# Remote-controlled car that stands up as a robot

## Who it is for
- Children from six up. It is sold online, mostly as a gift, by a toy brand.
- It comes out of the box complete; the buyer only puts in the cells.
- Toys like this come back when the gears strip, when a child has forced something, or when pieces came off in the post.

## What it does
- **Forward:** it lies down as a buggy and drives straight ahead.
- **Reverse:** it stands up as a robot and spins on the spot.
- It obeys the brand's 27 MHz handset, which has only these two commands.

## Targets
- 150,000 a year.
- In either form it fits in 190 mm long, 120 mm wide and 140 mm high.
- At most 350 g with cells.
- At least 0.7 m/s as a car.
- Stands up or lies down in under 1 s.
- Spins at least once a second.
- Runs at 4.5 V and about 2.5 W on three AA (LR6) cells, each up to 14.5 x 50.5 mm.

## Rough handling
- A hand may force the folding joint against either end of its travel with 2.5 N m. Nothing breaks.
- A child may hold a wheel or the body while it runs, or fold it by hand. It works again afterwards.
- A finger caught in the fold can stop it.
- Nothing comes loose when the packed toy drops 1 m.

## Safety and surroundings
- Dry, hard indoor floors, with dust and hair.
- ASTM F963 and IEC 62115.
- The cells are reached only with a tool, and no screw comes loose when they are changed.
- A shorted lead must not overheat.

The designer's answer:

Places are in millimetres: y to the rear from the rear axle, z up from the floor, x across from the middle.

## What the brief asks of the mechanism

Two commands must control driving, folding and spinning. The worst loads come from hands: 2.5 N m against the end of the fold, and a wheel held while the motor pulls.

## Decisions

**1. One motor does everything.** A second motor for the fold would add about 18 g and its own gears, and the handset has no command for it. I use one size 130 motor, 12,000 rpm unloaded and 6 mN m stalled at 4.5 V, and let its direction choose the form.

**2. Only the front body rises.** Tipping the whole car up would also lift the cells (69 g) and the motor. Instead a housing with cells, motor, gears and feet stays level. The body swings 70° on a fixed 3 mm steel pin, 23 mm ahead of the rear axle. As a car, the body rests on its front wheels. The standing robot rests on the rear wheels and on two 8.4 mm rollers, 31.4 mm ahead of them.

**3. The cab has its own hinge.** If cab and bonnet were one shell on the body, the tail would end about 9 mm under the floor when the robot stands. So the cab turns on a low pivot at (0, 9), drawn by two 35 mm links, and slides over the bonnet.

**4. Three small gear stages drive the wheels.** Each is 12 to 36 teeth, module 0.5, 27:1 in all. On 46 mm tyres, 0.7 m/s is 291 rpm at the axle and 7,850 rpm at the motor, which then gives 6 × (1 − 7,850/12,000) = 2.1 mN m, or 56 mN m at the axle before losses. I estimate the drag at 20 mN m: 7 from the slipping clutch, 10 from a ratchet and 3 from rolling. I expect about 370 rpm, or 0.89 m/s.

**5. A toothed clutch ends the lift.** The axle also drives the body through 3 × 68/12 = 17:1, so 70° takes 0.54 s at 370 rpm. Without a clutch the stalled motor would press on the stop with 0.006 × 459 = 2.75 N m before losses, and the wheels would stand still.
- Lifting needs an estimated 0.06 N m.
- A flat friction face under a 7 N spring carries only 0.2 × 7 × 13.8 = 19 N mm.
- 48 V teeth with 40° flanks carry 7 × tan 40° × 13.8 = 81 N mm with no friction, and about 120 with a coefficient of 0.2.

The clutch clicks over at the stop, so the wheels keep turning. It also yields to a hand.

**6. Two ratchets make it spin.** The right wheel is fixed to the axle. The left wheel is driven by a pawl that holds only forwards. In reverse a fixed backstop holds that wheel, and the right one drives round it. With the tyres 88.6 mm apart, 370 rpm gives 1.6 turns a second. With the pawl alone, the free wheel would roll along and the centre of the turn would wander. Half the weight on a tyre can grip with about 1.4 N × 23 mm = 32 N mm. I estimate that each ratchet holds 70 N mm, then clicks over.

**7. A stud takes the hand's force.** A 6 mm stud on the housing runs in an arc slot of the frame, 15 mm from the pivot, so 2.5 N m is 167 N. Its contact is centred 2.2 mm from its root: 167 × 2.2 / 21.2 = 17 MPa in ABS, which yields at about 40; the sharp corner at the root still needs a radius. Beside it the pivot pin carries the same force over a 3 mm lever: 167 × 3 / 2.65 = 189 MPa in steel. C10C yields at about 300 MPa hard-drawn but only about 200 annealed, so the pin's drawing must call for hard-drawn wire.

**8. Arms and legs follow.** Thigh and shin hang between body and foot and fold as the body sinks; they carry no weight. A slope on each thigh pushes a peg on the arm and tucks it in by 15°. One light spring, 3 N mm, holds both arms forward, and a hand can push them back.

**9. The cells set the housing's width.** They lie across the back, 14.7 mm apart, with 53.6 mm between contacts, which leaves 3.1 mm for the spring at a 50.5 mm cell. The housing is 57.4 mm wide. Running takes 2.5 / 4.5 = 0.56 A, so a resettable fuse on the minus contact holds 0.65 A and trips at 1.3 A. A stalled motor takes about 1.2 A, which opens the fuse slowly, if at all, so with the fuse alone a held toy could overheat. The receiver board must therefore switch the motor off once it has drawn over 0.8 A for 1 s, until the handset's command ends; this cut-off isn't in the model yet. On tired cells a stalled motor may draw less than that; how warm it then gets is to be tested. The door has a captive M2 screw in a brass insert, and a turning lever with its own screw.

**10. Four leads cross the fold.** They are gripped in a slot of the housing, loop loosely round the pivot pin and end in a keyed plug on the receiver board. The board sits in the right frame half. The aerial wire stays inside the frame.

## How the pieces are made

- **Shells, housing, frame and limbs:** moulded ABS, which suits 150,000 a year. Most walls are 1.3 to 1.6 mm, with draft along the pull. Bores lie along x, so the plates and frame halves need no slides for them.
- **Gears, clutch and ratchets:** moulded acetal and nylon, paired so that unlike plastics mesh.
- **Rear rims:** nylon, because one grips a hexagon and the other is a bearing and a ratchet. The front rims are ABS and the tyres TPE.
- **Axles and pins:** cold-headed steel. Hexagon ends, 2.5 mm across flats, pass through every 3 mm bearing.
- **Contacts:** stamped steel, nickel plated. **Springs:** coiled steel. **Receiver board:** FR4.
- **Bought:** motor, switch, fuse, plug and socket, dowels, clip, washers, insert and screws.

Steel shafts run in plain moulded holes. At these loads there is no need for ball bearings.

## Assembly and service

1. Fit insert, dowels, switch, motor, axle and gears in the housing, solder the leads, and close the right plate.
2. Screw the board into the right frame half. Push the pivot pin through, plug in the leads and close the frame.
3. Add the clutch and the lift gears, then torso, head and bonnet. Close the left plate and clip the pin.
4. Fit the battery door, then pin on the legs, fit the arms and hang the cab.
5. Press on the right rear wheel. Slide on backstop, pawl and left wheel, press on the cap, and fit the front wheels.

The owner changes the cells in car form, under the cab's tail.

## Check against the brief

| Target | Verdict |
|---|---|
| Size, 190 x 120 x 140 mm | Met: 169 x 105 x 100 mm as a car, 164 x 105 x 127 mm standing |
| 350 g | Met by estimate: 285 g; to be weighed |
| 0.7 m/s | To be tested; 0.89 expected |
| Fold under 1 s | To be tested; 0.54 s expected |
| One spin a second | To be tested; 1.6 expected |
| AA cells, 4.5 V | Met: 3 × 1.5 V; 14.7 mm pitch for 14.5 mm cells, 53.6 mm length for 50.5 mm |
| 2.5 W | To be tested |
| 2.5 N m on the fold | Not shown yet: the stud needs its root radius and the pin hard-drawn wire; the slot's 1 mm rim is to be tested |
| Held or folded by hand | Missed at the right wheel, which does not yield, and at the motor, which has no current cut-off yet; clutch and left wheel yield, and are to be tested |
| Caught finger | To be tested; the motor adds at most about 0.12 N m |
| 1 m packed drop | To be tested |
| Handset | Range to be tested |
| Tool for the cells, captive screw | Door screw met; the lever's screw is not captive, and turning the lever can loosen it, so it must be made captive too |
| Shorted lead, dust and hair, toy standards | To be tested |

**Weak spots**
- One ratchet always clicks, about 74 times a second, and the clutch clicks 17 times a second at its stop. Noise and wear need a life test, and the ratchets softer arms if they fail it.
- The feet clear the floor by about 1 mm, so door sills and carpet stop it.
- The robot's centre of mass lies only a few millimetres ahead of the axle by estimate. If it rocks back, the housing's rear edge catches it. The balance is to be measured, and weight moved forward if it falls short.
- It cannot steer while driving; the child aims it by spinning.

**To change before release**

The model still lacks these changes.
- The receiver board has no current cut-off: its motor bridge follows only the decoder. It must get the one in decision 9.
- The stop stud has a sharp corner at its root, which must get a radius, and the pivot pin's steel is not yet specified as hard-drawn.
- The door lever's screw is not captive and must be made so.
- The right wheel has no slipping link, so a hard twist by hand goes into the gears. It must get one that holds both ways. Still to be worked out are the twist at which it slips, above the tyre's 32 N mm and below what the gears bear, its room between rim and axle, and its wear.

design.py (build123d, millimetres) builds the pieces and their assembly, and ends with product, the parts list, where each made piece names the folder of its shop programs. Its other words: bodies: what moves as one, the first standing still; joins: how the copies of a body hold; joints: a tree, each at 0 in the pose drawn; holds_by: the pair that keeps a setting, or hand, or load; stops: copies that meet at the end of a range; loops: pins that close a linkage; couples: gears, screws, belts and cables; followers: pushed along until they touch; rolls: how it runs on the floor; springs: their two ends; cables: drawn only; order: each copy with the way it comes from, and how far; show: about six seconds of the product at work; along: threaded on before the wire is fixed; bends: pressed aside as the other moves; yearly: how many are made in a year; spec: the ratings, loads, sizes and flows of such a product; drives: what moves each axis. Part 1 of 3:

FILE: design.py
"""Radio-controlled buggy that stands up into a robot, drawn standing."""

from functools import cache
from math import acos, atan2, cos, degrees, dist, hypot, radians, sin, tan

from build123d import *


CUT, KEEP = Mode.SUBTRACT, Mode.INTERSECT


def polar(centre, radius, angle):
    return centre[0] + radius * cos(radians(angle)), centre[1] + radius * sin(radians(angle))


def heading(a, b):
    return degrees(atan2(b[1] - a[1], b[0] - a[0]))


def swung(point, centre, angle):
    return polar(centre, dist(centre, point), heading(centre, point) + angle)


def meeting(a, from_a, b, from_b):
    """The point at these distances from a and b, to the left of the line a to b."""
    span = dist(a, b)
    return polar(a, from_a, heading(a, b) + degrees(acos((from_a**2 + span**2 - from_b**2) / (2 * from_a * span))))


# ---- Axes: all lie along x; places are (y, z) with the robot standing
AXLE = (0, 23)
PIVOT, LIFT = (-23, 21.5), 70
CAB_PIVOT, CAB_SWING = (0, 9), 62
FRONT_AXLE = (-57.5, 102)
SHOULDER, ARM_HANGS = (-36.5, 81), -114
HIP = (-33, 61)
KNEE = (-47, 46)
ANKLE = (-52.5, 18)
LINK_PIN = (-18, 51)
STUD, STOP_D = polar(PIVOT, 15, 130), 6  # stops the lift


def folded(point):
    """Where a point of the body lies in car form, in which frame, figure and bonnet are drawn."""
    return swung(point, PIVOT, LIFT)


# The link's pin on the cab is as far from the link pin in car form as standing
CAB_LAG = 1.5  # degrees by which the links hold the cab back, so that it clears bonnet and arms when its weight takes up the pins' play
LINK_UP, LINK_DOWN = swung(LINK_PIN, CAB_PIVOT, CAB_SWING), swung(folded(LINK_PIN), CAB_PIVOT, CAB_LAG)
LINK_LENGTH = 35
LINK_STUD = meeting(LINK_DOWN, LINK_LENGTH, LINK_UP, LINK_LENGTH)

# ---- Moulding and fits
WALL, SKIN = 1.4, 1.3
DRAFT, LEAN = 0.6, 2  # on ribs and boxes; at the rim of a sculpted shell
RUN, FINE, SNUG, PRESS = 0.2, 0.1, 0.05, -0.02  # a hole's size over its shaft: hinges, gear bearings, seats, knurls
HEX, HEX_PRESS = 2.5, -0.07  # shaft ends: across flats, so the corners pass through every bearing
SCREW_D, SCREW_L, PILOT_D, PILOT_L, CLEAR_D, BOSS_D, HEAD_ROOM = 2, 6, 1.55, 6, 2.3, 4.2, 4.4
AXLE_D, FRONT_AXLE_D, PIN_D, DOWEL_D = 3, 2.5, 2.5, 2
PIN_L, KNEE_PIN_L, ANKLE_PIN_L, LINK_PIN_L, CAB_PIN_L, PIN_HEAD_D, PIN_HEAD_H = 9, 9.2, 6.6, 12.6, 4.9, 4.6, 0.8

# ---- Gears and clutch: the lift gear's drum and crown lie open beside the left leg
MODULE, SHIFT, BACKLASH = 0.5, 0.3, 0.08
PINION_TEETH, WHEEL_TEETH, LIFT_TEETH = 12, 36, 68
CENTRES = MODULE * (PINION_TEETH + WHEEL_TEETH) / 2
FACE, PINION_FACE, LONG_PINION_FACE = 2.7, 3.4, 8.1
MOTOR_AXIS = polar(AXLE, CENTRES, -70)
SECOND_AXIS = polar(AXLE, CENTRES, 150)
LIFT_CLUSTER_AXIS = meeting(PIVOT, MODULE * (PINION_TEETH + LIFT_TEETH) / 2, AXLE, CENTRES)
IDLER_X, SECOND_X, AXLE_GEAR_X, LIFT_CLUSTER_X = -18.7, -22, -25.3, 22.9  # each wheel's face towards -x
SHORT_DOWEL, LONG_DOWEL = (-27.5, -15.5), (9.5, 27.5)  # from x to x
MOTOR_PINION_X, AXLE_PINION_X, AXLE_PINION_L = -19.2, 21.9, 5
GEAR_HUB_D, GEAR_HUB_END, COLLAR_D, COLLAR_L = 5, 0.3, 4.2, 1
LIFT_GEAR_X, LIFT_GEAR_W, LIFT_GEAR_WEB, LIFT_DRUM_R, SPRING_SEAT_D = 13.6, 8.1, 1.5, 16.1, 6.6
CROWN_TEETH, CROWN_R, CROWN_DEPTH, CROWN_FLANK, CROWN_GAP = 48, 12.6, 0.6, 40, 0.1  # the clutch's V teeth: inner radius, degrees from the face
SPRING_OD, SPRING_WIRE, SPRING_COILS, SPRING_FREE = 9, 0.7, 5, 19.1  # 0.86 N/mm, 7 N fitted
SHIM_OD, SHIM_ID, SHIM_T = 13, 7, 0.5  # DIN 988

# ---- Housing
SIDE, PLATE, CHEEK, PARTITION, FLOOR = 27.1, 1.6, 14, 1.3, 2
OUTSIDE, GEARBOX, GEAR_BAY_X = SIDE + PLATE, CHEEK + PARTITION, LIFT_GEAR_X - 0.5
BAY_TILT, CELL_PITCH = 20, 14.7  # three IEC LR6 (AA) cells, 14.5 x 50.5 at most
CELL_D, CELL_L = 14.3, 50.3
BAY_CENTRE = (19.6, 25.5)
BAY_FLOOR, BAY_END, BAY_TOP, BAY_LIP, DOOR_SEAT, DOOR_T, DOOR_PLAY = -7.4, 22.2, 24.3, 11, 7.5, 1.3, 0.15
LATCH_AT, LEVER_X, LEVER_H = 27, -9, 2.5
LATCH_L, NECK_D, NECK_L, INSERT_D, INSERT_L, INSERT_SINK = 6, 1.5, 3.2, 3, 3, 1.7  # captive M2 screw in a brass insert


def bay(out, up):
    """A place measured from the middle cell, towards the door and along it."""
    return polar(polar(BAY_CENTRE, out, BAY_TILT), up, BAY_TILT + 90)


BACK_LOW = [(25.2, FLOOR, 4), (*bay(BAY_LIP, -24), 0.8)]
SLOT_IN, SLOT_OUT = DOOR_SEAT - DOOR_PLAY, DOOR_SEAT + DOOR_T + 0.35
BACK_BAY = [bay(BAY_LIP, -20.2), bay(SLOT_OUT, -20.2), bay(SLOT_OUT, -BAY_END), bay(SLOT_IN, -BAY_END), bay(SLOT_IN, -20.4), bay(5, -20.4), bay(2.5, -BAY_END),
            (*bay(BAY_FLOOR, -BAY_END), 7), (*bay(BAY_FLOOR, BAY_END), 7), bay(SLOT_IN, BAY_END), bay(SLOT_IN, BAY_TOP)]
BAY_ROOM = [bay(14, -20.2), *BACK_BAY[1:-1], bay(SLOT_IN, 28), bay(14, 28)]  # its right end is a wall of the housing
ROOF = [(*bay(-6, BAY_TOP), 4)]
CHEEK_FRONT = [(-8, 44.8, 6), (-16, 40.8, 6), (-42.3, 40.8, 19.2), (-42.3, 17, 12), (-35.3, FLOOR, 1)]
DRUM_BAY = [(-9.4, 44.7, 1), (-9.4, 30.5), (-7.3, 25.5), (-7.3, 17.5), (-8, 12), (-10.6, 7.5), (-10.6, 4.2), (-35.2, 4.2), (-35.2, FLOOR)]
GEAR_ROOM = [(-34.2, 4, 0.6), (16.5, 4, 0.6), (*bay(-9.2, -13.5), 3), (*bay(-9.2, 17), 3), (5, 44, 0.6), (-7.6, 43.1, 4), (-15.6, 39.1, 7), (-40.6, 39.1, 17.5), (-40.6, 17.4, 10)]
WIRE_ROOM = [(-5.6, 21, 0.8), (8.6, 21), (8.6, 17), bay(-9.3, -5), (*bay(-9.3, 17), 3), (5, 44, 0.8), (-7.6, 42.7, 0.8), (-7.6, 30.8), (-5.6, 25.8)]
RIGHT_SCREWS = [(-34.5, 33), (-38.7, 17.5), (-10, 8.3), (3, 41)]
LEFT_SCREWS = [(-8, 6.3), (15.7, 5.5), (3, 41)]
SCREW_SINK = 0.6
MOTOR_D, MOTOR_FLATS, MOTOR_L, MOTOR_TAIL, MOTOR_NOSE_D, MOTOR_SHAFT_D, MOTOR_SHAFT_L = 20, 15, 25, 2, 6, 2, 9.5  # size 130 can
SWITCH_AT, SWITCH_SIZE, SWITCH_THROW, KNOB = (-22, 12.2, 4.1), (10, 5, 5), 2, 1.5
ROLLER_D, ROLLER_W, ROLLER_X, ROLLER_AXLE_L = 8.4, 2.8, 22.6, 55
ROLLER_AXIS = (-31.4, ROLLER_D / 2)
WIRE_D, WIRE_HOLE, WIRE_SLOT = 1, (10.4, 20), (-6.6, 26)  # the hole lies clear of the gears; the slot grips the four leads side by side
LANES = {"plus": 2.6, "minus": 3.7, "motor a": 4.8, "motor b": 5.9}  # x of each lead in the slot and round the pivot
SPACER_D, BUSH_D, BUSH_SEAT, KEY_R, KEY_W = 5.4, 4.8, 30.1, 3.6, 1.6
CONTACT_T, CONTACT_L, CONTACT_W = 0.3, 13, 7.6  # for each cell
CONTACT_X = SIDE - CONTACT_T
CELL_SPRING_OD, CELL_SPRING_WIRE, CELL_SPRING_COILS, CELL_SPRING_FREE = 4.9, 0.45, 3, 6.4  # 3 to 5 N on cells of 49.2 to 50.5
PEG_D, PEG_HEAD_D, PEG_HEAD_H, PEG_PITCH = 1.6, 2.4, 0.6, 10  # the heads let a plus pip reach the contact, but not a flat minus end
TAIL_AT, TAIL_W, TAIL_END, TAIL_EYE, EYE_D, TAIL_ROOM = 4.6, 2, -12.2, -11.2, 0.65, 2.6  # solder tails and half their notch
TAIL_UP = CELL_PITCH - TAIL_AT
SEAM = [bay(-8.4, -26), bay(-8.4, -TAIL_UP - TAIL_ROOM), bay(-7, -TAIL_UP - TAIL_ROOM), bay(-7, TAIL_ROOM - TAIL_UP), bay(-8.4, TAIL_ROOM - TAIL_UP), bay(-8.4, 17), bay(-1.1, 29)]  # the right plate's rear edge
FUSE_D, FUSE_T, FUSE_PITCH, FUSE_LEG, FUSE_LEG_D = 7.4, 3, 5.1, 9, 0.6

# ---- Feet and legs
FOOT_X, LUG_T = 24.8, 1.6
FOOT_PLAN = [(FOOT_X - 4.6, -30), (FOOT_X - 4.6, -51, 16), (FOOT_X - 1.2, -61.6, 0.6), (FOOT_X + 1.2, -61.6, 0.6), (FOOT_X + 4.6, -51, 16), (FOOT_X + 4.6, -30)]
SOLE_TOP = [(-39, 9), (-41, 7.2), (-46, 8.6), (-53.5, 3.6), (-63, 3.1)]
SOLE = [(-63, 1.3), (-50, 1, 60), (-35.7, FLOOR), *SOLE_TOP]
INSTEP = [(-63, 0), (-34.9, 0), (-42, 15.3, 0.5), (-63, 4.1)]
LUG = [(-55.4, 2.6), (-44.5, 6), (-49.6, 21.4, 3), (-56.2, 21.4, 3)]
KNEE_R, HIP_R, THIGH_X, THIGH_T, THIGH_W = 6.3, 3.2, 23.2, 4, 6.8
PEG_RAMP = [(7.8, -4.4, 6), (11, -5.7, 2)]  # foot and crest of the slope on the thigh's front that pushes the arm's peg back
SHIN_L, HIP_STUB_END = dist(ANKLE, KNEE), THIGH_X - THIGH_T / 2 - 0.15
SHIN = [(-4.2, 22, 27.4, -1.3, 1.3, 0.8), (-2.6, 21.3, 28.1, -3.1, 3.1, 0.87), (0.5, 21, 28.4, -4, 4.3, 0.92), (7, 19.7, 28.6, -5.6, 6.2, 0.93), (14, 19.6, 28.8, -6.1, 7.1, 0.93), (26.5, 19.9, 28.4, -4.8, 5.9, 0.94)]
KNEE_X, ANKLE_X = (19.5, 28.9), 28.8

# ---- Wheels
REAR_D, REAR_W, REAR_X, REAR_RIM_D, REAR_STUDS = 46, 16, 36.3, 30.4, 20
FRONT_D, FRONT_W, FRONT_X, FRONT_RIM_D, FRONT_STUDS = 33.2, 11, 29.7, 25, 20
STUD_H, TYRE_WALL, TYRE_LIP, RIM_START, BEAD, STRETCH, SPOKES = 0.5, 1.8, 1, 1, 0.7, 0.2, 6
RATCHET_TEETH, RATCHET_R, RATCHET_DEPTH, RATCHET_FLANK, RATCHET_LEAD = 12, 13.6, 0.7, 28, 0.7  # the holding flank's degrees from the tangent
PAWL_ARMS, PAWL_ARC, PAWL_W, PAWL_T, PAWL_NOSE, PAWL_PRELOAD, PAWL_L = 3, 70, 2.4, 1.2, 0.9, 0.12, 5
PAWL_X = REAR_X + RIM_START + PAWL_W + RUN  # outboard of the backstop
HUB_START, RIGHT_HUB_END, LEFT_HUB_END = PAWL_X + PAWL_W + RUN - REAR_X, 9.4, 13.6
JOURNAL_D, CAP_D, CAP_T = 5, 7.4, 1.4  # the left wheel runs on the pawl's hub and the cap's sleeve
CAP_X, CAP_SLEEVE = PAWL_X + PAWL_L, REAR_X + LEFT_HUB_END + RUN - PAWL_X - PAWL_L
REAR_AXLE_ENDS, FRONT_AXLE_L, SHOULDER_SHAFT_L, PIVOT_PIN_L = (-REAR_X - RIGHT_HUB_END, CAP_X + CAP_SLEEVE), 73, 71, 58.6
CLIP_GROOVE_D, CLIP_T = 2.3, 0.6
CLIP_X = OUTSIDE - CLIP_T  # sunk, so that the cab passes over the pin

# ---- Frame, in car form
FRAME_W, DRUM_R, FRAME_DRAFT, DRUM_HUB_D = 11.5, 15, 0.7, 6
FRAME_SIDE = [(-27, 11.3), (-20, 30), (-30.4, 37.6, 2), (-56, 46.3, 10), (-82, 45, 10), (-104, 39, 10), (-127, 34, 2), (-129, 13, 0.6), (-106.6, 13), (-106, 19.5), (-91, 19.5), (-80, 13), (-60, 13), (-48, 11.3)]
FRAME_SCREWS, DRUM_SCREW = [(-124, 21.4), (-102, 31), (-57, 41.8)], (-15.5, 14.5)  # from the right; from the left
SPIGOT_D, SPIGOT_L, WELL_D = 4, 1, 4.2  # each screw's boss locates the other half
TORSO_SCREWS, HEAD_SCREW = [(-95, 19.5), (-72, 13)], (-117.3, 19.5)
BONNET_SCREW = (14.5, -120.7, 27.5)
SLEEVE_D, SLEEVE_END, SHOULDER_END, LINK_STUB_END = 5.7, 28, 29.7, 24
BOARD_X, BOARD_T, BOARD_CENTRE, BOARD_SIZE, BOARD_HOLES = 6, 1.6, (-60, 26.4), (38, 23), [(-16, 8.5), (16, -8.5)]  # in the right half
SOCKET_AT, AERIAL_PAD = (15.5, 2.5), (-17, -8.5)  # on the board
SOCKET_SIZE, PLUG_SIZE, PLUG_H, PLUG_PINS = (4.5, 9.9, 6), (3.5, 8.9, 4.4), 8, {"plus": -3, "minus": -1, "motor a": 1, "motor b": 3}  # JST PH, 4 ways
ARM_STOP, STOP_RIB_END, STOP_LUG_END = 75, 28.3, 25.9  # degrees round the shoulder at which each arm's lug meets a rib on the frame
COIL_X, COIL_D, COIL_WIRE, COIL_PITCH, COIL_TURNS, COIL_LEG, COIL_PRELOAD, COIL_SEAT_D = 26.95, 5.7, 0.4, 0.8, 3, 3.6, 40, 5  # arm spring: 3 N mm at the stop
LINK_X, LINK_T, LINK_W, LINK_EYE_T = 30.2, 1.6, 5.8, 2.7  # inside the cab's wall

# ---- Sculpted shells. Rows: y, half width or (x0, x1), height of the rim, height of the crown, fullness (0.7 round, 0.95 square)
CHEST = [(-102, 16.5, 35, 16.3, 0.8), (-99.5, 17.3, 35, 14.5, 0.79), (-95, 18.3, 35, 11.6, 0.78), (-90, 18.9, 35, 9, 0.79), (-83.5, 19.1, 34, 6.6, 0.81), (-76, 18.2, 30, 5.3, 0.83), (-66, 16.2, 22, 4.7, 0.84), (-58, 15.4, 19, 4.6, 0.84)]
BELLY = [(-72, 14.5, 20, 5.6, 0.83), (-56, 14.1, 18.5, 5.6, 0.84), (-44, 13.5, 13, 6.6, 0.85), (-36, 13.1, 11.2, 6.6, 0.86), (-27.5, 12.7, 8.6, 5.2, 0.88)]
PADS = [(-101.4, 26, 36, 21.5, 0.84), (-98.5, 26.8, 36, 17.6, 0.8), (-93, 27.2, 36, 15.8, 0.78), (-86, 27, 36, 17.5, 0.77), (-80.5, 24.5, 36, 21, 0.77)]
COLLAR_PLAN = [(11.6, -107), (17.2, -107), (17.2, -95), (14.4, -92.2), (11.6, -95)]
COLLAR_SIDE = [(-105.6, 38), (-105.2, 20.4, 1), (-101.6, 15.2, 1.2), (-90, 11.2), (-90, 38)]
TORSO_RIM = [(-115, 26), (-106, 26), (-102, 33), (-90, 33), (-88.2, 29.2), (-78.8, 29.2), (-67, 19), (-58, 17.5), (-46, 12), (-33, 9.7), (-28, 6.9), (-20, 6.9)]
SKULL = [(-123.8, 1.6, 16, 13.4, 0.7), (-122.9, 4.1, 16, 10.8, 0.7), (-120.9, 6.3, 16, 8.5, 0.69), (-117.6, 7.8, 16, 6.7, 0.68), (-112.5, 8.1, 16, 6.3, 0.67)]
JAW = [(-114.2, 8.4, 16.5, 5.7, 0.66), (-110, 8, 16.5, 6.3, 0.66), (-104.6, 7.2, 16.5, 7.2, 0.66)]
NECK = [(-105.6, 8.4, 17, 8.9, 0.71), (-103.4, 8, 17, 9.9, 0.71), (-101.1, 7.3, 17, 11.2, 0.71)]
HEAD_RIM = [(-135, 14.8), (-104, 14.8), (-101, 14.2), (-92, 14.2)]
UPPER_ARM = [(0.5, (32.2, 42.7), 10, -2.5, (0.94, 0.86)), (5, (32.2, 42.3), 10, -2.5, (0.94, 0.85)), (10, (32, 40), 10, -2.5, (0.94, 0.83)), (14.5, (31.9, 39), 10, -2.4, (0.94, 0.82))]
FOREARM = [(11.4, (31.4, 40.2), 10.6, -2.8, (0.94, 0.82)), (17, (31.1, 41.6), 10.6, -5, (0.95, 0.82)), (24, (30.9, 42.2), 10.6, -6.4, (0.95, 0.83)), (31.2, (30.9, 40.8), 10.6, -6, (0.95, 0.88))]
FIST = [(28, (31.6, 38.4), 11.2, -3.4, 0.92), (32, (31.5, 38.7), 11.2, -4.1, 0.92), (38, (30.9, 39.4), 11.2, -5.7, 0.92), (46, (31, 38.6), 11.2, -4.9, 0.92)]
ARM_RIM = [(-30, 0), (0, 0), (0.4, 4.2), (4, 7), (11, 8.2), (23, 9.6), (31, 9), (33, 7.8), (41, 8), (45, 5), (70, 5)]
TUBE_D, TUBE_X, TUBE_BORE, ARM_PEG, ARM_PEG_D = 9, (29.9, 43.3), 6.5, (9.7, 2.1), 2.8
TUBE_LIP_D, TUBE_LIP_X = 9.5, 42
ARM_INSIDE = 32.6  # the slide that forms the arm's peg, lug and hexagon reaches so far
BONNET = [(-136, 15.4, 9, 37.2, 0.94), (-128, 16.8, 10, 39.4, 0.93), (-120, 18.8, 14, 41.8, 0.9), (-108, 21.5, 22, 45, 0.86), (-95, 24, 28, 48.4, 0.82), (-82, 26.1, 32, 51.6, 0.805)]
SPINE = [(-110, 8.6, 38, 45.2, 0.82), (-97, 12, 41, 52.6, 0.77), (-82, 15, 44, 62.4, 0.72)]
FILLER = (0, -99.5)
NOSE_PLAN = [(-40, -129.4), (0, -132.9, 170), (40, -129.4), (40, -60), (-40, -60)]
NOSE_RAKE = 6.5
BONNET_RIM = [(-145, 13), (-129.6, 13), (-127.6, 17), (-125, 28.5, 4), (-117, 32.5), (-100, 35), (-84, 37.3), (-75, 37.3)]
DECK = [(-86, 27.3, 35, 54.4, 0.81), (-77, 31.3, 35, 56, 0.82), (-66, 36.2, 35, 58, 0.83), (-53, 41.4, 34, 60, 0.83), (-40, 44.6, 33.5, 61.5, 0.83), (-20, 45.2, 38, 63, 0.83), (0, 44.8, 45, 64, 0.81), (14, 44.3, 49.5, 63.6, 0.79), (24, 43, 51, 62.5, 0.78)]
CABIN = [(-86.4, 16.2, 46, 62.9, 0.72), (-81, 17.9, 46, 68.2, 0.72), (-70, 20.5, 46, 76.5, 0.73), (-55, 23, 46, 84, 0.74), (-41, 24, 46, 87, 0.75), (-28, 24, 46, 86.3, 0.76), (-15.5, 22.8, 46, 82, 0.76)]
ENGINE = [(-22, 29, 55, 66.5, 0.88), (-5, 28.6, 55, 68, 0.88), (11, 27, 55, 66.8, 0.88)]
EXHAUST, INTAKE = [(-31, (29.6, 33.6), 55, 62.2, 0.71), (-14, (29.8, 35), 55, 63.4, 0.71), (-2, (29.6, 35.4), 55, 64.2, 0.71)], (23, 2)
EXHAUST_COLLAR = [(-17, (29.2, 35.4), 55, 63.8, 0.71), (-14, (29.2, 35.6), 55, 64.1, 0.71)]
EXHAUST_PLINTH = [(31.4, -3), (31.4, -35), (34.6, -38, 0.6), (38.6, -14.6, 0.6), (36.4, -3)]
CAB_RIM = [(-95, 75), (-85, 75), (-85, 37.7), (-66, 38, 60), (-39.5, 35, 2), (-26, 48.5, 20), (-5, 52.8, 25), (10, 53), (14, 56), (34, 56)]
CAB_TAIL = [(-50, 40), (-50, 10.5), (-22, 22, 20), (22, 22, 20), (50, 10.5), (50, 40)]
CAB_WALL_X, CAB_WALL_T = 32.4, 1.2
CAB_SEAT = CAB_WALL_X + CAB_WALL_T + 0.2
CAB_WALL = [(-61, 70), (-60, 39.2), (-44, 39, 3), (-35.6, 33.5, 1), (-35.2, 17.6, 1), (-18.5, 16.4, 0.6), (-11, 23.3, 12), (-2, 26.9, 3), (3.4, 25.5, 2), (3.4, 19.8, 2), (-3.4, 19.2, 4), (-4.4, 5.4, 3.4), (3.8, 5.4, 3.4), (9, 21, 8), (10, 70)]
STRUT_AT, STRUT_SEAT, STRUT_T = (24, -14), 72.6, 4
WING_SPAN, WING_RISE = 88, 16
WING_NOSE, WING_CHORD = (-8.5, 88.8), 29
END_PLATE = [(-8.8, 81.2, 3), (20.8, 85.8, 2.5), (21.2, 97.3), (21, 100.5, 1), (-8.6, 95.2, 5), (-9, 88.7)]


# ---- Sketches and plain bodies
def outline(corners, inset=0):
    """A face through corners (u, v) or (u, v, radius), set in all round."""
    points = [Vector(c[0], c[1]) for c in corners]
    way = 1 if sum(a.cross(b).Z for a, b in zip(points, points[1:] + points[:1])) > 0 else -1
    stops = []
    for k, corner in enumerate(corners):
        before, after = (points[k] - points[k - 1]).normalized(), (points[(k + 1) % len(points)] - points[k]).normalized()
        turn = atan2(before.cross(after).Z, before.dot(after))
        left = Vector(-before.Y - after.Y, before.X + after.X).normalized()
        tip = points[k] + left * (way * inset / cos(turn / 2))
        if len(corner) == 2:
            stops.append([tip])
            continue
        hand = 1 if turn > 0 else -1
        radius = max(corner[2] - hand * way * inset, 0.15)
        leg = radius * tan(abs(turn) / 2)
        stops.append([tip - before * leg, tip + left * (hand * radius * (1 / cos(turn / 2) - 1)), tip + after * leg])
    edges = []
    for stop, following in zip(stops, stops[1:] + stops[:1]):
        if len(stop) == 3:
            edges.append(Edge.make_three_point_arc(*stop))
        edges.append(Edge.make_line(stop[-1], following[0]))
    return Face(Wire(edges))


def both_sides(corners):
    """The whole of a symmetric outline from its half at x >= 0."""
    return corners + [(-c[0], *c[1:]) for c in reversed(corners) if c[0]]


def both_ways(corners):
    """The whole of a symmetric outline from its half at y > 0."""
    return corners + [(c[0], -c[1], *c[2:]) for c in reversed(corners)]


def oblong(u0, u1, v0, v1, *radius):
    return [(u0, v0, *radius), (u1, v0, *radius), (u1, v1, *radius), (u0, v1, *radius)]


def slab(corners, start, end, inset=0, draft=DRAFT, plane=Plane.YZ):
    """An outline drawn out from start to end, narrowing by the draft."""
    taper = abs(end - start) * tan(radians(draft))
    return Solid.make_loft([(plane.offset(at) * outline(corners, by)).outer_wire() for at, by in ((start, inset), (end, inset + taper))], ruled=True)


def across(corners, inset=0, reach=60):
    """A side view drawn right across the toy."""
    return slab(corners, -reach, reach, inset, 0)


def upright(corners, start=-20, end=110, inset=0, draft=0):
    """A plan view drawn up along z."""
    return slab(corners, start, end, inset, draft, Plane.XY)


def post(at, d, start, end, draft=DRAFT, plane=Plane.YZ):
    """A round boss or hole, d across at its end and wider at its start by the draft."""
    foot = Plane(plane.offset(start).from_local_coords((*at, 0)), plane.x_dir, plane.z_dir * (1 if end > start else -1))
    height = abs(end - start)
    return Solid.make_cone(d / 2 + height * tan(radians(draft)), d / 2, height, foot) if draft else Solid.make_cylinder(d / 2, height, foot)


def bore(at, d, start, end, plane=Plane.YZ):
    return post(at, d, start, end, 0, plane)


def lug(at, towards, d, start, end, reach=6):
    """A boss, d across at its end, that runs on into the wall which lies in the direction towards."""
    return slab(beside(at, towards, both_ways([(-d / 2, d / 2, d / 2 - 0.1), (reach, d / 2)])), end, start, draft=-DRAFT)


def journal(at, d, start, end, land=3):
    """A long hole that has its size over a land at its end."""
    step = end - land * (1 if end > start else -1)
    return bore(at, d, start, end) + post(at, d + 0.2, start, step)


def hexagon(flats):
    return [polar((0, 0), flats / 2 / cos(radians(30)), 60 * k) for k in range(6)]


def beside(centre, angle, corners):
    """An outline whose u runs out from the centre at this angle."""
    return [(*polar(polar(centre, u, angle), v, angle + 90), *r) for u, v, *r in corners]


def arc_slot(centre, radius, first, last, width):
    with BuildSketch() as slot:
        SlotArc(Edge.make_three_point_arc(*(polar(centre, radius, a) for a in (first, (first + last) / 2, last))), width)
    return slot.sketch


def pair(*solids):
    """These solids and their images on the other side of the toy."""
    return [*solids, *(solid.mirror(Plane.YZ) for solid in solids)]


# ---- Sculpted shells
def arch(y, x0, x1, rim, crown, left, right, rake):
    """A bow at y from rim to crown, which leans in for draft and along y by the rake."""
    middle, half, rise = (x0 + x1) / 2, (x1 - x0) / 2, crown - rim
    lean = min(abs(rise) * tan(radians(LEAN)) / half, 0.3)
    a, b = 2 * left - 1, 2 * right - 1
    poles = [(-1, 0), (lean * a - 1, a), ((lean - 1) * a, 1), ((1 - lean) * b, 1), (1 - lean * b, b), (1, 0)]
    return Edge.make_bspline([Vector(middle + half * u, y + abs(rise) * v * tan(radians(rake)), rim + rise * v) for u, v in poles], [0, 0, 0, 1, 2, 3, 4, 4, 4], 2)


def even(rows, count):
    """Rows at even steps, on curves through the given ones that never overshoot."""
    steps = [hypot(b[0] - a[0], max(abs(b[k] - a[k]) for k in (1, 2, 4))) for a, b in zip(rows, rows[1:])]
    rates = [[(v - u) / h for u, v in zip(a, b)] for a, b, h in zip(rows, rows[1:], steps)]
    slopes = [rates[0], *([2 * p * q / (p + q) if p * q > 0 else 0 for p, q in zip(a, b)] for a, b in zip(rates, rates[1:])), rates[-1]]
    for i in range(count):
        s, k = i * sum(steps) / (count - 1), 0
        while k < len(steps) - 1 and s > steps[k]:
            s, k = s - steps[k], k + 1
        t, h = s / steps[k], steps[k]
        yield [(1 + 2 * t) * (1 - t) ** 2 * a + t * (1 - t) ** 2 * h * p + t * t * (3 - 2 * t) * b + t * t * (t - 1) * h * q for a, b, p, q in zip(rows[k], rows[k + 1], slopes[k], slopes[k + 1])]


def shell(rows, depth=0, shut=(True, True), rake=(LEAN, LEAN)):
    """A smooth body along y, or the body that lies depth under its skin. That runs out past the rim and past an end that isn't shut."""
    rows = [(y, *(x if isinstance(x, tuple) else (-x, x)), rim, crown, *(full if isinstance(full, tuple) else (full, full))) for y, x, rim, crown, full in rows]
    up, inner = (1 if rows[0][4] > rows[0][3] else -1), []
    for k, (y, x0, x1, rim, crown, *full) in enumerate(rows):
        a, b = rows[max(k - 1, 0)], rows[min(k + 1, len(rows) - 1)]
        sink = [depth * min(hypot(1, (b[i] - a[i]) / (b[0] - a[0])), 1.4) for i in (1, 2, 4)]
        inner.append([y, x0 + sink[0], x1 - sink[1], rim - up * depth / 3, crown - up * sink[2], *full])
    for end, near, way, closed in ((0, 1, 1, shut[0]), (-1, -2, -1, shut[1])):
        shift = way * (depth if closed else -depth / 2) / (inner[near][0] - inner[end][0])
        inner[end] = [a + (b - a) * shift for a, b in zip(inner[end], inner[near])]
    count = len(rows) + 3
    rakes = [rake[0] * (1 - k / (count - 1)) ** 2 - rake[1] * (k / (count - 1)) ** 2 for k in range(count)]
    bows = [arch(*row, angle) for row, angle in zip(even(inner, count), rakes)]
    return Solid.make_loft([Wire([bow, Edge.make_line(bow @ 1, bow @ 0)]) for bow in bows])


def limb(rows, grow=0):
    """A smooth body along y that is rounded in front and behind. Rows: y, x0, x1, back, front, fullness."""
    rows = [(y, x0 - grow, x1 + grow, back - grow, front + grow, full) for y, x0, x1, back, front, full in rows]
    return Solid.make_loft([Wire([arch(y, x0, x1, 0, crown, full, full, 0) for crown in (back, front)]) for y, x0, x1, back, front, full in even(rows, len(rows) + 3)])


def trim(rim, way, shift=0):
    """All that lies beyond a shell's rim, upwards (way 1) or downwards."""
    line = [(c[0], c[1] - way * shift, *c[2:]) for c in rim]
    return across([*line, (line[-1][0], way * 130), (line[0][0], way * 130)], reach=70)


def band(corners, width, start=-20, end=110, inset=0):
    """A strip that runs round inside a plan outline."""
    return upright(corners, start, end, inset) - upright(corners, start - 1, end + 1, inset + width)


def raised(skin, *plans):
    return [solid for plan in plans for solid in (skin & plan).solids()]


def sunk(skin, *plans):
    return [solid for plan in plans for solid in (plan - skin).solids()]


# ---- Gears
def teeth(count):
    """Involute spur gear, 20 degrees, with a tooth on +x. Pinions are shifted out, wheels in."""
    shift = SHIFT if count == PINION_TEETH else -SHIFT
    pitch = MODULE * count / 2
    base, tip, root = pitch * cos(radians(20)), pitch + MODULE * (1 + shift), pitch - MODULE * (1.25 - shift)

    def half_angle(radius):
        pressure = acos(min(base / radius, 1))
        thickness = MODULE * (radians(90) + 2 * shift * tan(radians(20))) - BACKLASH / 2
        return degrees(thickness / 2 / pitch + tan(radians(20)) - radians(20) - tan(pressure) + pressure)

    start = max(base, root + 0.15)
    flank = [(radius, half_angle(radius)) for radius in (root, start, (start + tip) / 2, tip)]
    edges = []
    for k in range(count):
        up, down, following = ([polar((0, 0), radius, 360 * n / count + side * half) for radius, half in flank] for n, side in ((k, -1), (k, 1), (k + 1, -1)))
        edges += [Edge.make_line(*up[:2]), Edge.make_three_point_arc(*up[1:]), Edge.make_line(up[3], down[3]),
                  Edge.make_three_point_arc(*down[:0:-1]), Edge.make_line(down[1], down[0]), Edge.make_line(down[0], following[0])]
    return Face(Wire(edges))


def meshed(driver, phase, follower, count):
    """How a wheel is turned to mesh with a pinion that is turned by phase."""
    line = heading(driver, follower)
    return line + 180 - 180 / count - (phase - line) * PINION_TEETH / count


def meshing(driver, follower, phase, count):
    """How a pinion is turned to mesh with a wheel that is turned by phase."""
    return (meshed(driver, 0, follower, count) - phase) * count / PINION_TEETH


def turned(corners, mode=Mode.ADD):
    """Revolves a half section (radius, z) about z."""
    return revolve(Plane.XZ * outline(corners), Axis.Z, mode=mode)


def shaft_hole(d, z0, z1, lead=0.3):
    """Cuts a hole along z with a lead-in at both ends."""
    return turned([(0, z0), (d / 2 + lead, z0), (d / 2, z0 + lead), (d / 2, z1 - lead), (d / 2 + lead, z1), (0, z1)], CUT)


def hex_hole(fit, z0, z1, lead=0.3):
    """Cuts a hole for a shaft's hexagon end, with a lead-in at z0."""
    way = 1 if z1 > z0 else -1
    add([upright(hexagon(HEX + fit), z0, z1), upright(hexagon(HEX + fit), z0, z0 + way * lead, -lead, 45)], mode=CUT)


# ---- Housing
BAY_PLANE = Plane((0, *BAY_CENTRE), (-1, 0, 0), (0, cos(radians(BAY_TILT)), sin(radians(BAY_TILT))))  # z: out of the door
PLATE_SIDE = [*BACK_LOW, (*bay(BAY_LIP, BAY_TOP), 1), *ROOF, *CHEEK_FRONT]
PLATE_SEAT = [*SEAM, (-70, 60), (-70, -5)]


def motor_section(play=0):
    with BuildSketch() as can:
        Circle(MOTOR_D / 2 + play)
        Rectangle(2 * MOTOR_D, MOTOR_FLATS + 2 * play, mode=KEEP)
    return can.sketch


def latch_holes(out=DOOR_SEAT):
    """For the door screw's insert and for the lever's screw."""
    return [bore((-x, LATCH_AT), d, out, DOOR_SEAT - 5.4, BAY_PLANE) for x, d in ((0, INSERT_D), (LEVER_X, PILOT_D))]


def contact_pegs(side, staked):
    """A peg on each side of each cell, as moulded or with its end melted down into a head."""
    places = [bay(0, k * CELL_PITCH + way * PEG_PITCH / 2) for k in (-1, 0, 1) for way in (-1, 1)]
    root, seat = side * (SIDE + 0.5), side * CONTACT_X
    if not staked:
        return [bore(at, PEG_D, root, seat - side * PEG_HEAD_H * (PEG_HEAD_D / PEG_D) ** 2) for at in places]
    return [bore(at, PEG_D, root, seat) + bore(at, PEG_HEAD_D, seat, seat - side * PEG_HEAD_H) for at in places]


@cache
def make_housing(staked=True):
    switch_x, switch_y, switch_z = SWITCH_AT
    switch_w, switch_h = SWITCH_SIZE[1] / 2 + 0.1, SWITCH_SIZE[2] + 0.1
    (roller_y, roller_z), roller_room, slot_z = ROLLER_AXIS, ROLLER_X - RUN, WIRE_SLOT[1]
    trough = [(roller_y + y, *rest) for y, *rest in both_sides([(3.4, 3), (2, 1.2, 1.5)])]
    with BuildPart() as housing:
        add(slab(PLATE_SIDE, -CHEEK, -OUTSIDE))
        add([slab(BAY_ROOM, -CHEEK, -SIDE), slab(PLATE_SEAT, -SIDE, -OUTSIDE - 1, draft=0)], mode=CUT)
        add(slab([*BACK_LOW, *BACK_BAY, *ROOF, *DRUM_BAY], -CHEEK, SIDE))
        add(slab([bay(1, 23.4), bay(DOOR_SEAT, 23.4), (*bay(DOOR_SEAT, LATCH_AT + 3.4), 0.5), (*bay(1, LATCH_AT + 3.4), 1)], -CHEEK, 3.5))  # takes the door's screws
        add([*contact_pegs(-1, staked), *(slab(trough, -CHEEK, side * roller_room) for side in (-1, 1))])
        bosses = [lug(at, towards, BOSS_D, -GEARBOX + 0.5, -SIDE - 0.5) for at, towards in zip(RIGHT_SCREWS, (140, 190, -90, 45))]
        add(slab(GEAR_ROOM, -SIDE, -GEARBOX) - bosses, mode=CUT)
        add(slab(WIRE_ROOM, SIDE, -CHEEK) - lug(LEFT_SCREWS[2], 45, BOSS_D, -CHEEK - 0.5, SIDE + 0.5), mode=CUT)
        cradle = [Plane.YZ.offset(x) * Pos(MOTOR_AXIS) * motor_section(0.1 + (x + CHEEK) * tan(radians(DRAFT))) for x in (-CHEEK, SIDE)]
        loft(cradle, ruled=True, mode=CUT)
        # Bosses for the shafts and the switch
        add([post(SECOND_AXIS, BOSS_D, -GEARBOX + 0.5, SECOND_X + FACE + 0.2), post(AXLE, 6, -GEARBOX + 0.5, IDLER_X + FACE + 0.2), post(AXLE, 5.6, -CHEEK - 0.5, 2.5 - CHEEK),
             post(PIVOT, 5.6, -GEARBOX + 0.5, -SIDE), post(STUD, STOP_D, -CHEEK - 0.5, SKIN - FRAME_W),
             slab(oblong(switch_y - switch_w - 1.3, 16.6, 3.5, switch_z + switch_h + 1.3), -GEARBOX + 0.5, -SIDE + 0.6)])
        # Room for the lift gears, the leads, the rollers and their axle
        add([slab([(-12, 11.3), (-3, 11.3), (-3, 18), (10, 18), (10, 22), (-4, 22), (-4, 43), (-12, 43)], SIDE, GEAR_BAY_X),
             slab(oblong(-12, -4.5, slot_z - WIRE_D / 2, slot_z + WIRE_D / 2), LANES["plus"] - WIRE_D / 2, LIFT_GEAR_X, draft=-DRAFT),
             *pair(slab(oblong(-40, roller_y + ROLLER_D / 2 + 0.4, 0, 7.2), SIDE, roller_room)),
             post(ROLLER_AXIS, FRONT_AXLE_D + FINE, SIDE, -CHEEK), post(ROLLER_AXIS, FRONT_AXLE_D + FINE, -SIDE, -CHEEK)], mode=CUT)
        add(lug(LIFT_CLUSTER_AXIS, 180, BOSS_D, -CHEEK - 0.5, GEAR_BAY_X, 2.1) + post(LIFT_CLUSTER_AXIS, BOSS_D - 0.4, 12, LIFT_CLUSTER_X - LONG_PINION_FACE - 0.2))
        add([slab(oblong(switch_y - switch_w - 0.1, switch_y + switch_w + 0.1, switch_z - 0.1, switch_z + switch_h + 0.1), -SIDE, switch_x + SWITCH_SIZE[0] / 2 + 0.05),
             slab(oblong(switch_y - switch_w, switch_y + switch_w, switch_z, switch_z + switch_h - 1), -SIDE, -GEARBOX),
             slab(oblong(switch_y - 1, switch_y + 1, 0, switch_z + switch_h + 1.6), -SIDE, switch_x + 3)], mode=CUT)
        notches = [slab([bay(*corner) for corner in oblong(-10, -7, side * TAIL_UP - TAIL_ROOM, side * TAIL_UP + TAIL_ROOM)], side * SIDE, side * (SIDE - 2.2), draft=0) for side in (-1, 1)]
        add([*notches, *latch_holes(DOOR_SEAT + 1),
             *(post(at, PILOT_D, -SIDE, PILOT_L - SIDE) for at in RIGHT_SCREWS), *(post(at, PILOT_D, SIDE, SIDE - PILOT_L) for at in LEFT_SCREWS),
             bore(AXLE, AXLE_D + FINE, -SIDE, 3 - CHEEK), journal(PIVOT, AXLE_D + SNUG, -SIDE, -CHEEK), bore(WIRE_HOLE, WIRE_D + 0.6, -SIDE + 6, -CHEEK + 1),
             bore(MOTOR_AXIS, MOTOR_NOSE_D + SNUG, -SIDE, -CHEEK + 1), bore(LIFT_CLUSTER_AXIS, DOWEL_D + PRESS, CHEEK + 1, LONG_DOWEL[0]),
             bore(SECOND_AXIS, DOWEL_D + PRESS, -SIDE, SHORT_DOWEL[1])], mode=CUT)
    return housing.part


def foot():
    """The black sole with its ankle lug, drafted both ways from its middle."""
    with BuildPart() as sole:
        add([slab(SOLE, FOOT_X, FOOT_X + way * 5) for way in (-1, 1)])
        add(upright(FOOT_PLAN), mode=KEEP)
        chevron = [(-39.3, 3.3), (-45.6, 6.4, 0.5), (-50.4, 2.6)]
        add([slab(chevron, FOOT_X + way * 5, FOOT_X + way * 2, draft=1) for way in (-1, 1)], mode=CUT)
        add(slab(LUG, FOOT_X - LUG_T / 2, FOOT_X + LUG_T / 2, draft=0))
        add(bore(ANKLE, PIN_D + RUN, 0, OUTSIDE), mode=CUT)
    return sole.part


def side_plate(screws, bearing_d):
    """What both plates have, drawn at +x."""
    with BuildPart() as plate:
        add(slab(PLATE_SIDE, SIDE, OUTSIDE, draft=0))
        add(slab([(-29.5, FLOOR + 0.1), (-35.6, 9.4), (-38.7, 8.6), (-39.6, 7), (-36.6, FLOOR + 0.1)], SIDE + 0.2, FOOT_X + 4.5, draft=0))  # heel
        add([foot(), post(AXLE, 2 * KEY_R + 2.6, OUTSIDE - 0.5, BUSH_SEAT), post(CAB_PIVOT, 5, OUTSIDE - 0.5, CAB_WALL_X - 0.2), post(CAB_PIVOT, 4.8, SIDE + 0.5, CAB_SEAT - PIN_L - 0.3),
             post(ROLLER_AXIS, ROLLER_D - 2 * FLOOR - 0.1, SIDE + 0.5, ROLLER_X + ROLLER_W + RUN)])
        add([*(bore(at, CLEAR_D, SIDE - 1, OUTSIDE) for at in screws), *(bore(at, HEAD_ROOM, OUTSIDE - SCREW_SINK, OUTSIDE + 2) for at in screws),
             bore(AXLE, bearing_d, SIDE - 1, BUSH_SEAT), journal(CAB_PIVOT, PIN_D + PRESS, 22, CAB_WALL_X - 0.2, 7.4),
             bore(ROLLER_AXIS, FRONT_AXLE_D + SNUG, ROLLER_X, ROLLER_AXLE_L / 2 + 0.1)], mode=CUT)
    return plate.part


@cache
def make_right_plate():
    """The gearbox's cover; the cells don't bear on it."""
    with BuildPart() as plate:
        add(side_plate(RIGHT_SCREWS, GEAR_HUB_D + FINE))
        add(across(PLATE_SEAT, 0.1), mode=KEEP)
        add(post(SECOND_AXIS, BOSS_D, SIDE + 0.5, -SECOND_X + PINION_FACE + 0.2))
        add([bore(PIVOT, AXLE_D + SNUG, 20, OUTSIDE), bore(SECOND_AXIS, DOWEL_D + SNUG, 20, 0.1 - SHORT_DOWEL[0])], mode=CUT)
        mirror(about=Plane.YZ, mode=Mode.REPLACE)
    return plate.part


@cache
def make_left_plate(staked=True):
    teeth_x = LIFT_GEAR_X + LIFT_GEAR_W - FACE
    with BuildPart() as cheek:  # covers the lift gear's teeth; a window shows its drum
        add(slab(PLATE_SIDE, SIDE + 0.5, LIFT_GEAR_X, inset=0.02))
        add(slab(PLATE_SIDE, SIDE + 1, GEAR_BAY_X, inset=WALL + 0.1, draft=-DRAFT), mode=CUT)
        add(slab([(-50, 6.3), (-30, 6.3), (-27, 30), (-9.7, 30), (-9.7, 50), (-50, 50)], SIDE + 1, GEAR_BAY_X), mode=KEEP)
        add(slab([(-55, 23), (-23, 23), (-35, 42), (-55, 42)], GEAR_BAY_X, teeth_x), mode=CUT)
    with BuildPart() as plate:
        add(side_plate(LEFT_SCREWS, BUSH_D + SNUG))
        add([*cheek.solids(), slab([(-37.4, 4.6), (-39.4, 8.6), (-37.8, 8.6), (-36.2, 4.6)], SIDE + 0.4, FOOT_X - 4.2),
             post(PIVOT, SPRING_SEAT_D, SIDE + 0.5, LIFT_GEAR_X + LIFT_GEAR_W + CROWN_DEPTH + RUN), post(LIFT_CLUSTER_AXIS, BOSS_D, SIDE + 0.5, LIFT_CLUSTER_X + FACE + 0.2),
             post(polar(MOTOR_AXIS, 3.6, 35), 3.4, SIDE + 0.5, MOTOR_L + MOTOR_TAIL - CHEEK + 0.05),  # holds the motor in
             *contact_pegs(1, staked)])
        keyway = slab(oblong(AXLE[0] - KEY_R - 0.1, AXLE[0], AXLE[1] - KEY_W / 2, AXLE[1] + KEY_W / 2), SIDE - 1, BUSH_SEAT, draft=0)
        clip_seat = slab(oblong(PIVOT[0] - 8.4, PIVOT[0] + 3.4, PIVOT[1] - 3.4, PIVOT[1] + 3.4, 3), CLIP_X, OUTSIDE + 1, draft=0)
        add([keyway, clip_seat, journal(PIVOT, AXLE_D + SNUG, 20, CLIP_X), bore(LIFT_CLUSTER_AXIS, DOWEL_D + SNUG, 20, LONG_DOWEL[1] + 0.1)], mode=CUT)
    return plate.part


def instep(depth=0):
    return upright(FOOT_PLAN, 2.5, 18, depth, 5) & across(INSTEP, depth)


def under_cap(shift=0):
    return trim([(-70, 3.1), *reversed(SOLE_TOP), (-25, 9)], -1, shift + 0.1)


@cache
def make_foot_cap():
    with BuildPart() as cap:
        add(instep())
        add([instep(1), under_cap(), upright(oblong(FOOT_X - LUG_T / 2 - 0.1, FOOT_X + LUG_T / 2 + 0.1, -56.3, -44.6))], mode=CUT)
    return cap.part


@cache
def make_battery_door(hole=SCREW_D):
    with BuildPart() as door:
        extrude(outline(both_sides([(SIDE - 0.2, -21.8, 0.5), (SIDE - 0.2, 23.8, 1), (3, 23.8, 0.5), (3, LATCH_AT + 2.8, 2.5)])), DOOR_T, dir=(0, 0, 1))
        with Locations((0, 12, DOOR_T)), GridLocations(0, 2.5, 1, 4):  # grip
            Box(14, 1, 0.8)
        with Locations((0, 0, -0.5)), GridLocations(0, CELL_PITCH, 1, 2):  # keep the cells apart
            Box(40, 1.3, 3)
        with Locations((0, LATCH_AT)):  # tapped M2: the screw is wound through once; then its neck turns here, and it stays with the door
            Hole(hole / 2)
    return door.part


@cache
def make_door_lever():
    with BuildPart() as lever:
        with BuildSketch(Plane.XY.offset(DOOR_T + 0.1)):
            Circle(2.8)
            with Locations((0, -2.3)):
                SlotCenterToCenter(4.6, 4.2, rotation=90)
        extrude(amount=LEVER_H - DOOR_T - 0.1)
        Cylinder(2.4, LEVER_H, align=(Align.CENTER, Align.CENTER, Align.MIN))
        with Locations((0, 0, LEVER_H)):
            CounterBoreHole(CLEAR_D / 2, 2.05, SCREW_SINK)
    return lever.part


def contact(base, cells, eyes=()):
    """A flat strip on its pegs; x runs along the bay, y towards the door, z at the cells."""
    with BuildPart() as strip:
        extrude(outline(base), CONTACT_T, dir=(0, 0, 1))
        with GridLocations(CELL_PITCH, 0, cells, 1), GridLocations(PEG_PITCH, 0, 2, 1):
            Hole((PEG_D + RUN) / 2)
        for eye in eyes:
            with Locations(eye):
                Hole(EYE_D / 2)
    return strip.part


END_BASE = [(CONTACT_L / 2, -CONTACT_W / 2, 2), (CONTACT_L / 2, CONTACT_W / 2, 2), (-CONTACT_L / 2, CONTACT_W / 2, 2), (-CONTACT_L / 2, -1.5, 1), (-TAIL_AT - TAIL_W / 2, -CONTACT_W / 2, 1),
            (-TAIL_AT - TAIL_W / 2, TAIL_END, 0.5), (-TAIL_AT + TAIL_W / 2, TAIL_END, 0.5), (-TAIL_AT + TAIL_W / 2, -CONTACT_W / 2, 0.5)]
END_EYES = [(-TAIL_AT, TAIL_EYE)]
BRIDGE_BASE = oblong(-(CELL_PITCH + CONTACT_L) / 2, (CELL_PITCH + CONTACT_L) / 2, -CONTACT_W / 2, CONTACT_W / 2, 2)


@cache
def make_end_contact():
    return contact(END_BASE, 1, END_EYES)


@cache
def make_bridge_contact():
    return contact(BRIDGE_BASE, 2)


@cache
def make_roller():
    with BuildPart() as roller:
        turned([(0, 0), (ROLLER_D / 2 - 0.15, 0, 0.5), (ROLLER_D / 2, ROLLER_W / 2, 2), (ROLLER_D / 2 - 0.15, ROLLER_W, 0.5), (0, ROLLER_W)])
        shaft_hole(FRONT_AXLE_D + RUN, 0, ROLLER_W, 0.2)
    return roller.part


# ---- Gears and clutch
def pinion(length, hole):
    with BuildPart() as gear:
        extrude(teeth(PINION_TEETH), length)
        shaft_hole(hole, 0, length)
    return gear.part


def cluster(pinion_face, hole):
    """A wheel from z = 0 up, dished on top, with its pinion below."""
    with BuildPart() as gear:
        extrude(teeth(WHEEL_TEETH), FACE)
        extrude(teeth(PINION_TEETH), -pinion_face)
        turned([(3, FACE), (3.2, 1.4), (6.6, 1.4), (6.8, FACE)], CUT)
        shaft_hole(hole, -pinion_face, FACE)
    return gear.part


@cache
def make_motor_pinion():
    return pinion(PINION_FACE, MOTOR_SHAFT_D + PRESS)


@cache
def make_axle_pinion():
    return pinion(AXLE_PINION_L, AXLE_D + PRESS)


@cache
def make_idler_cluster():
    return cluster(PINION_FACE, AXLE_D + FINE)


@cache
def make_second_cluster():
    return cluster(PINION_FACE, DOWEL_D + FINE)

@cache
def make_lift_cluster():
    return cluster(LONG_PINION_FACE, DOWEL_D + FINE)


@cache
def make_axle_gear():
    """Slides on the axle's hexagon up to its shoulder; its hub is the axle's journal in the right plate."""
    shoulder, end, top = RUN - SIDE - AXLE_GEAR_X, -BUSH_SEAT - RUN - AXLE_GEAR_X, FACE + GEAR_HUB_END
    with BuildPart() as gear:
        extrude(teeth(WHEEL_TEETH), FACE)
        turned([(0, end), (GEAR_HUB_D / 2 - 0.3, end), (GEAR_HUB_D / 2, end + 0.3), (GEAR_HUB_D / 2, shoulder), (3.4, shoulder), (3.5, 0), (3, FACE), (2.6, top), (0, top)])
        turned([(3.1, FACE), (3.3, 1.4), (6.6, 1.4), (6.8, FACE)], CUT)
        hex_hole(SNUG, top, end)
    return gear.part


def crown(outer, height):
    """V ridges that stand round z on z = 0, cut off at this height."""
    foot, top = ((CROWN_DEPTH - z) / tan(radians(CROWN_FLANK)) for z in (-CROWN_GAP, height))
    ridge = slab(both_sides([(foot, -CROWN_GAP), (top, height)]), CROWN_R - 0.5, outer, draft=0)
    return [Rot(0, 0, 360 * k / CROWN_TEETH) * ridge for k in range(CROWN_TEETH)]


@cache
def make_lift_gear():
    """A smooth drum with the clutch's V grooves in its inner edge, and spur teeth at its outer end."""
    drum, floor = LIFT_DRUM_R, CROWN_DEPTH + LIFT_GEAR_WEB
    with BuildPart() as gear:
        extrude(Plane.XY.offset(LIFT_GEAR_W) * teeth(LIFT_TEETH), -FACE)
        turned([(0, CROWN_DEPTH), (CROWN_R - 0.2, CROWN_DEPTH), (CROWN_R, 0), (drum - 0.1, 0), (drum, LIFT_GEAR_W - 1), (0, LIFT_GEAR_W - 1)])
        turned([(SPRING_SEAT_D / 2 - 0.1, LIFT_GEAR_W), (SPRING_SEAT_D / 2, floor), (drum - 1.6, floor, 0.5), (drum - 1.45, LIFT_GEAR_W)], CUT)
        add(crown(drum + 0.5, CROWN_DEPTH - CROWN_GAP / 2), mode=CUT)
        shaft_hole(AXLE_D + FINE, CROWN_DEPTH, LIFT_GEAR_W)
    return gear.part


def tube(outer, inner, length):
    with BuildPart() as ring:
        with BuildSketch():
            Circle(outer / 2)
            Circle(inner / 2, mode=CUT)
        extrude(amount=length)
    return ring.part


SPRING_X = LIFT_GEAR_X + CROWN_DEPTH + LIFT_GEAR_WEB + SHIM_T
SPRING_FITTED, CELL_SPRING_FITTED = SIDE - SPRING_X, 2 * CONTACT_X - CELL_L


@cache
def make_clutch_ring():
    """Lies on the frame's drum, its peg in the drum screw's well; z = 0 is the lift gear's face."""
    back, key = FRAME_W - LIFT_GEAR_X, polar((0, 0), dist(PIVOT, DRUM_SCREW), heading(PIVOT, DRUM_SCREW) - LIFT - LIFT_GEAR_TURN)
    with BuildPart() as ring:
        add(crown(DRUM_R + 0.5, CROWN_DEPTH - 1.5 * CROWN_GAP))
        turned([(CROWN_R + 0.2, -1), (DRUM_R - 0.1, -1), (DRUM_R - 0.15, 1), (CROWN_R + 0.25, 1)], KEEP)
        turned([(0, back), (DRUM_R, back), (DRUM_R - 0.04, -CROWN_GAP), (0, -CROWN_GAP)])
        add(post(key, WELL_D - 0.35, back + 0.5, back - 2.4, 3, Plane.XY))
        add(post(key, 1.8, 0, back - 1.2, 3, Plane.XY), mode=CUT)
        shaft_hole(DRUM_HUB_D + FINE, back, -CROWN_GAP)
    return ring.part


@cache
def make_clutch_spring():
    return tube(SPRING_OD, SPRING_OD - 2 * SPRING_WIRE, SPRING_FITTED)


@cache
def make_cell_spring():
    return tube(CELL_SPRING_OD, CELL_SPRING_OD - 2 * CELL_SPRING_WIRE, CELL_SPRING_FITTED)


@cache
def make_arm_spring():
    """Wound along z. Its legs lie in line at +x: the first under the frame's rib, the last under the arm's lug."""
    with BuildPart() as spring:
        with BuildLine() as path:
            coil = Helix(COIL_PITCH, COIL_TURNS * COIL_PITCH, COIL_D / 2)
            first = Line(coil @ 0 - coil % 0 * COIL_LEG, coil @ 0)
            Line(coil @ 1, coil @ 1 + coil % 1 * COIL_LEG)
        with BuildSketch(Plane(first @ 0, z_dir=first % 0)):
            Circle(COIL_WIRE / 2)
        sweep(path=path.wire())
    return spring.part


# ---- Shafts and pins, along z
def rod_section(d, z0, z1, lead=0.3):
    return [(0, z0), (d / 2 - lead, z0), (d / 2, z0 + lead), (d / 2, z1 - lead), (d / 2 - lead, z1), (0, z1)]


def pin_section(d, length, head_d=PIN_HEAD_D):
    """The shank points to -z from under the head."""
    return [*rod_section(d, -length, 0)[:3], (d / 2, 0), (head_d / 2, 0), (head_d / 2, PIN_HEAD_H - 0.3), (head_d / 2 - 0.5, PIN_HEAD_H), (0, PIN_HEAD_H)]


def steel(section, flats=()):
    """A round piece; flats are the lengths (from, to) over which it is a hexagon."""
    with BuildPart() as piece:
        turned(section)
        for span in flats:
            add(bore((0, 0), 2 * AXLE_D, *span, Plane.XY) - upright(hexagon(HEX), *span), mode=CUT)
    return piece.part


COLLAR = [(AXLE_D / 2, AXLE_PINION_X - COLLAR_L - 0.6), (COLLAR_D / 2, AXLE_PINION_X - COLLAR_L), (COLLAR_D / 2, AXLE_PINION_X), (AXLE_D / 2, AXLE_PINION_X)]  # the pinion's stop
REAR_AXLE_SECTION = sorted([*rod_section(AXLE_D, *REAR_AXLE_ENDS, 0.5), *COLLAR], key=lambda corner: corner[1])
REAR_AXLE_FLATS = [(REAR_AXLE_ENDS[0], AXLE_GEAR_X + FACE + GEAR_HUB_END), (PAWL_X, REAR_AXLE_ENDS[1])]
ROLLER_AXLE_SECTION = rod_section(FRONT_AXLE_D, -ROLLER_AXLE_L / 2, ROLLER_AXLE_L / 2)
FRONT_AXLE_SECTION = rod_section(FRONT_AXLE_D, -FRONT_AXLE_L / 2, FRONT_AXLE_L / 2)
SHOULDER_SHAFT_SECTION = rod_section(AXLE_D, -SHOULDER_SHAFT_L / 2, SHOULDER_SHAFT_L / 2, 0.5)
SHOULDER_SHAFT_FLATS = [(-SHOULDER_SHAFT_L / 2, -TUBE_X[0]), (TUBE_X[0], SHOULDER_SHAFT_L / 2)]
PIVOT_PIN_SECTION = pin_section(AXLE_D, PIVOT_PIN_L, 5.2)
CLIP_GROOVE = (-OUTSIDE - CLIP_X - CLIP_T - 0.05, -OUTSIDE - CLIP_X)


@cache
def make_rear_axle():
    return steel(REAR_AXLE_SECTION, REAR_AXLE_FLATS)


@cache
def make_roller_axle():
    return steel(ROLLER_AXLE_SECTION)


@cache
def make_front_axle():
    return steel(FRONT_AXLE_SECTION)


@cache
def make_shoulder_shaft():
    return steel(SHOULDER_SHAFT_SECTION, SHOULDER_SHAFT_FLATS)


@cache
def make_joint_pin():
    return steel(pin_section(PIN_D, PIN_L))


@cache
def make_knee_pin():
    return steel(pin_section(PIN_D, KNEE_PIN_L))


@cache
def make_ankle_pin():
    return steel(pin_section(PIN_D, ANKLE_PIN_L))


@cache
def make_cab_pin():
    return steel(pin_section(PIN_D, CAB_PIN_L))


@cache
def make_link_pin():
    return steel(pin_section(PIN_D, LINK_PIN_L))


@cache
def make_pivot_pin():
    with BuildPart() as pin:
        turned(PIVOT_PIN_SECTION)
        turned(oblong(CLIP_GROOVE_D / 2, AXLE_D, *CLIP_GROOVE), CUT)  # for a DIN 6799 clip
    return pin.part


# ---- Wheels: z runs outwards from the tyre's inner face
def tyre(d, width, rim_d, shoulder):
    """Stretched over the rim, with a groove for the rim's band, a lip over its inner edge and a seam round its tread."""
    tread, seat, groove = d / 2 - STUD_H, rim_d / 2 - STRETCH, rim_d / 2 + BEAD + 0.1
    return [(seat - TYRE_LIP, 0), (tread - 0.25, 0, shoulder), (tread, width / 2 - 0.3), (tread + 0.2, width / 2), (tread, width / 2 + 0.3), (tread - 0.25, width, shoulder),
            (seat, width), (seat, width - TYRE_WALL), (groove, width - TYRE_WALL - 0.3), (groove, TYRE_WALL + 0.3), (seat, TYRE_WALL), (seat, RIM_START - 0.05), (seat - TYRE_LIP, RIM_START - 0.05)]


def studs(d, rows, stud_d, count):
    return [Rot(0, 0, 360 * (k + 0.25 + row % 2 / 2) / count) * bore((0, z), stud_d, d / 2 - 1.2, d / 2) for row, z in enumerate(rows) for k in range(count)]
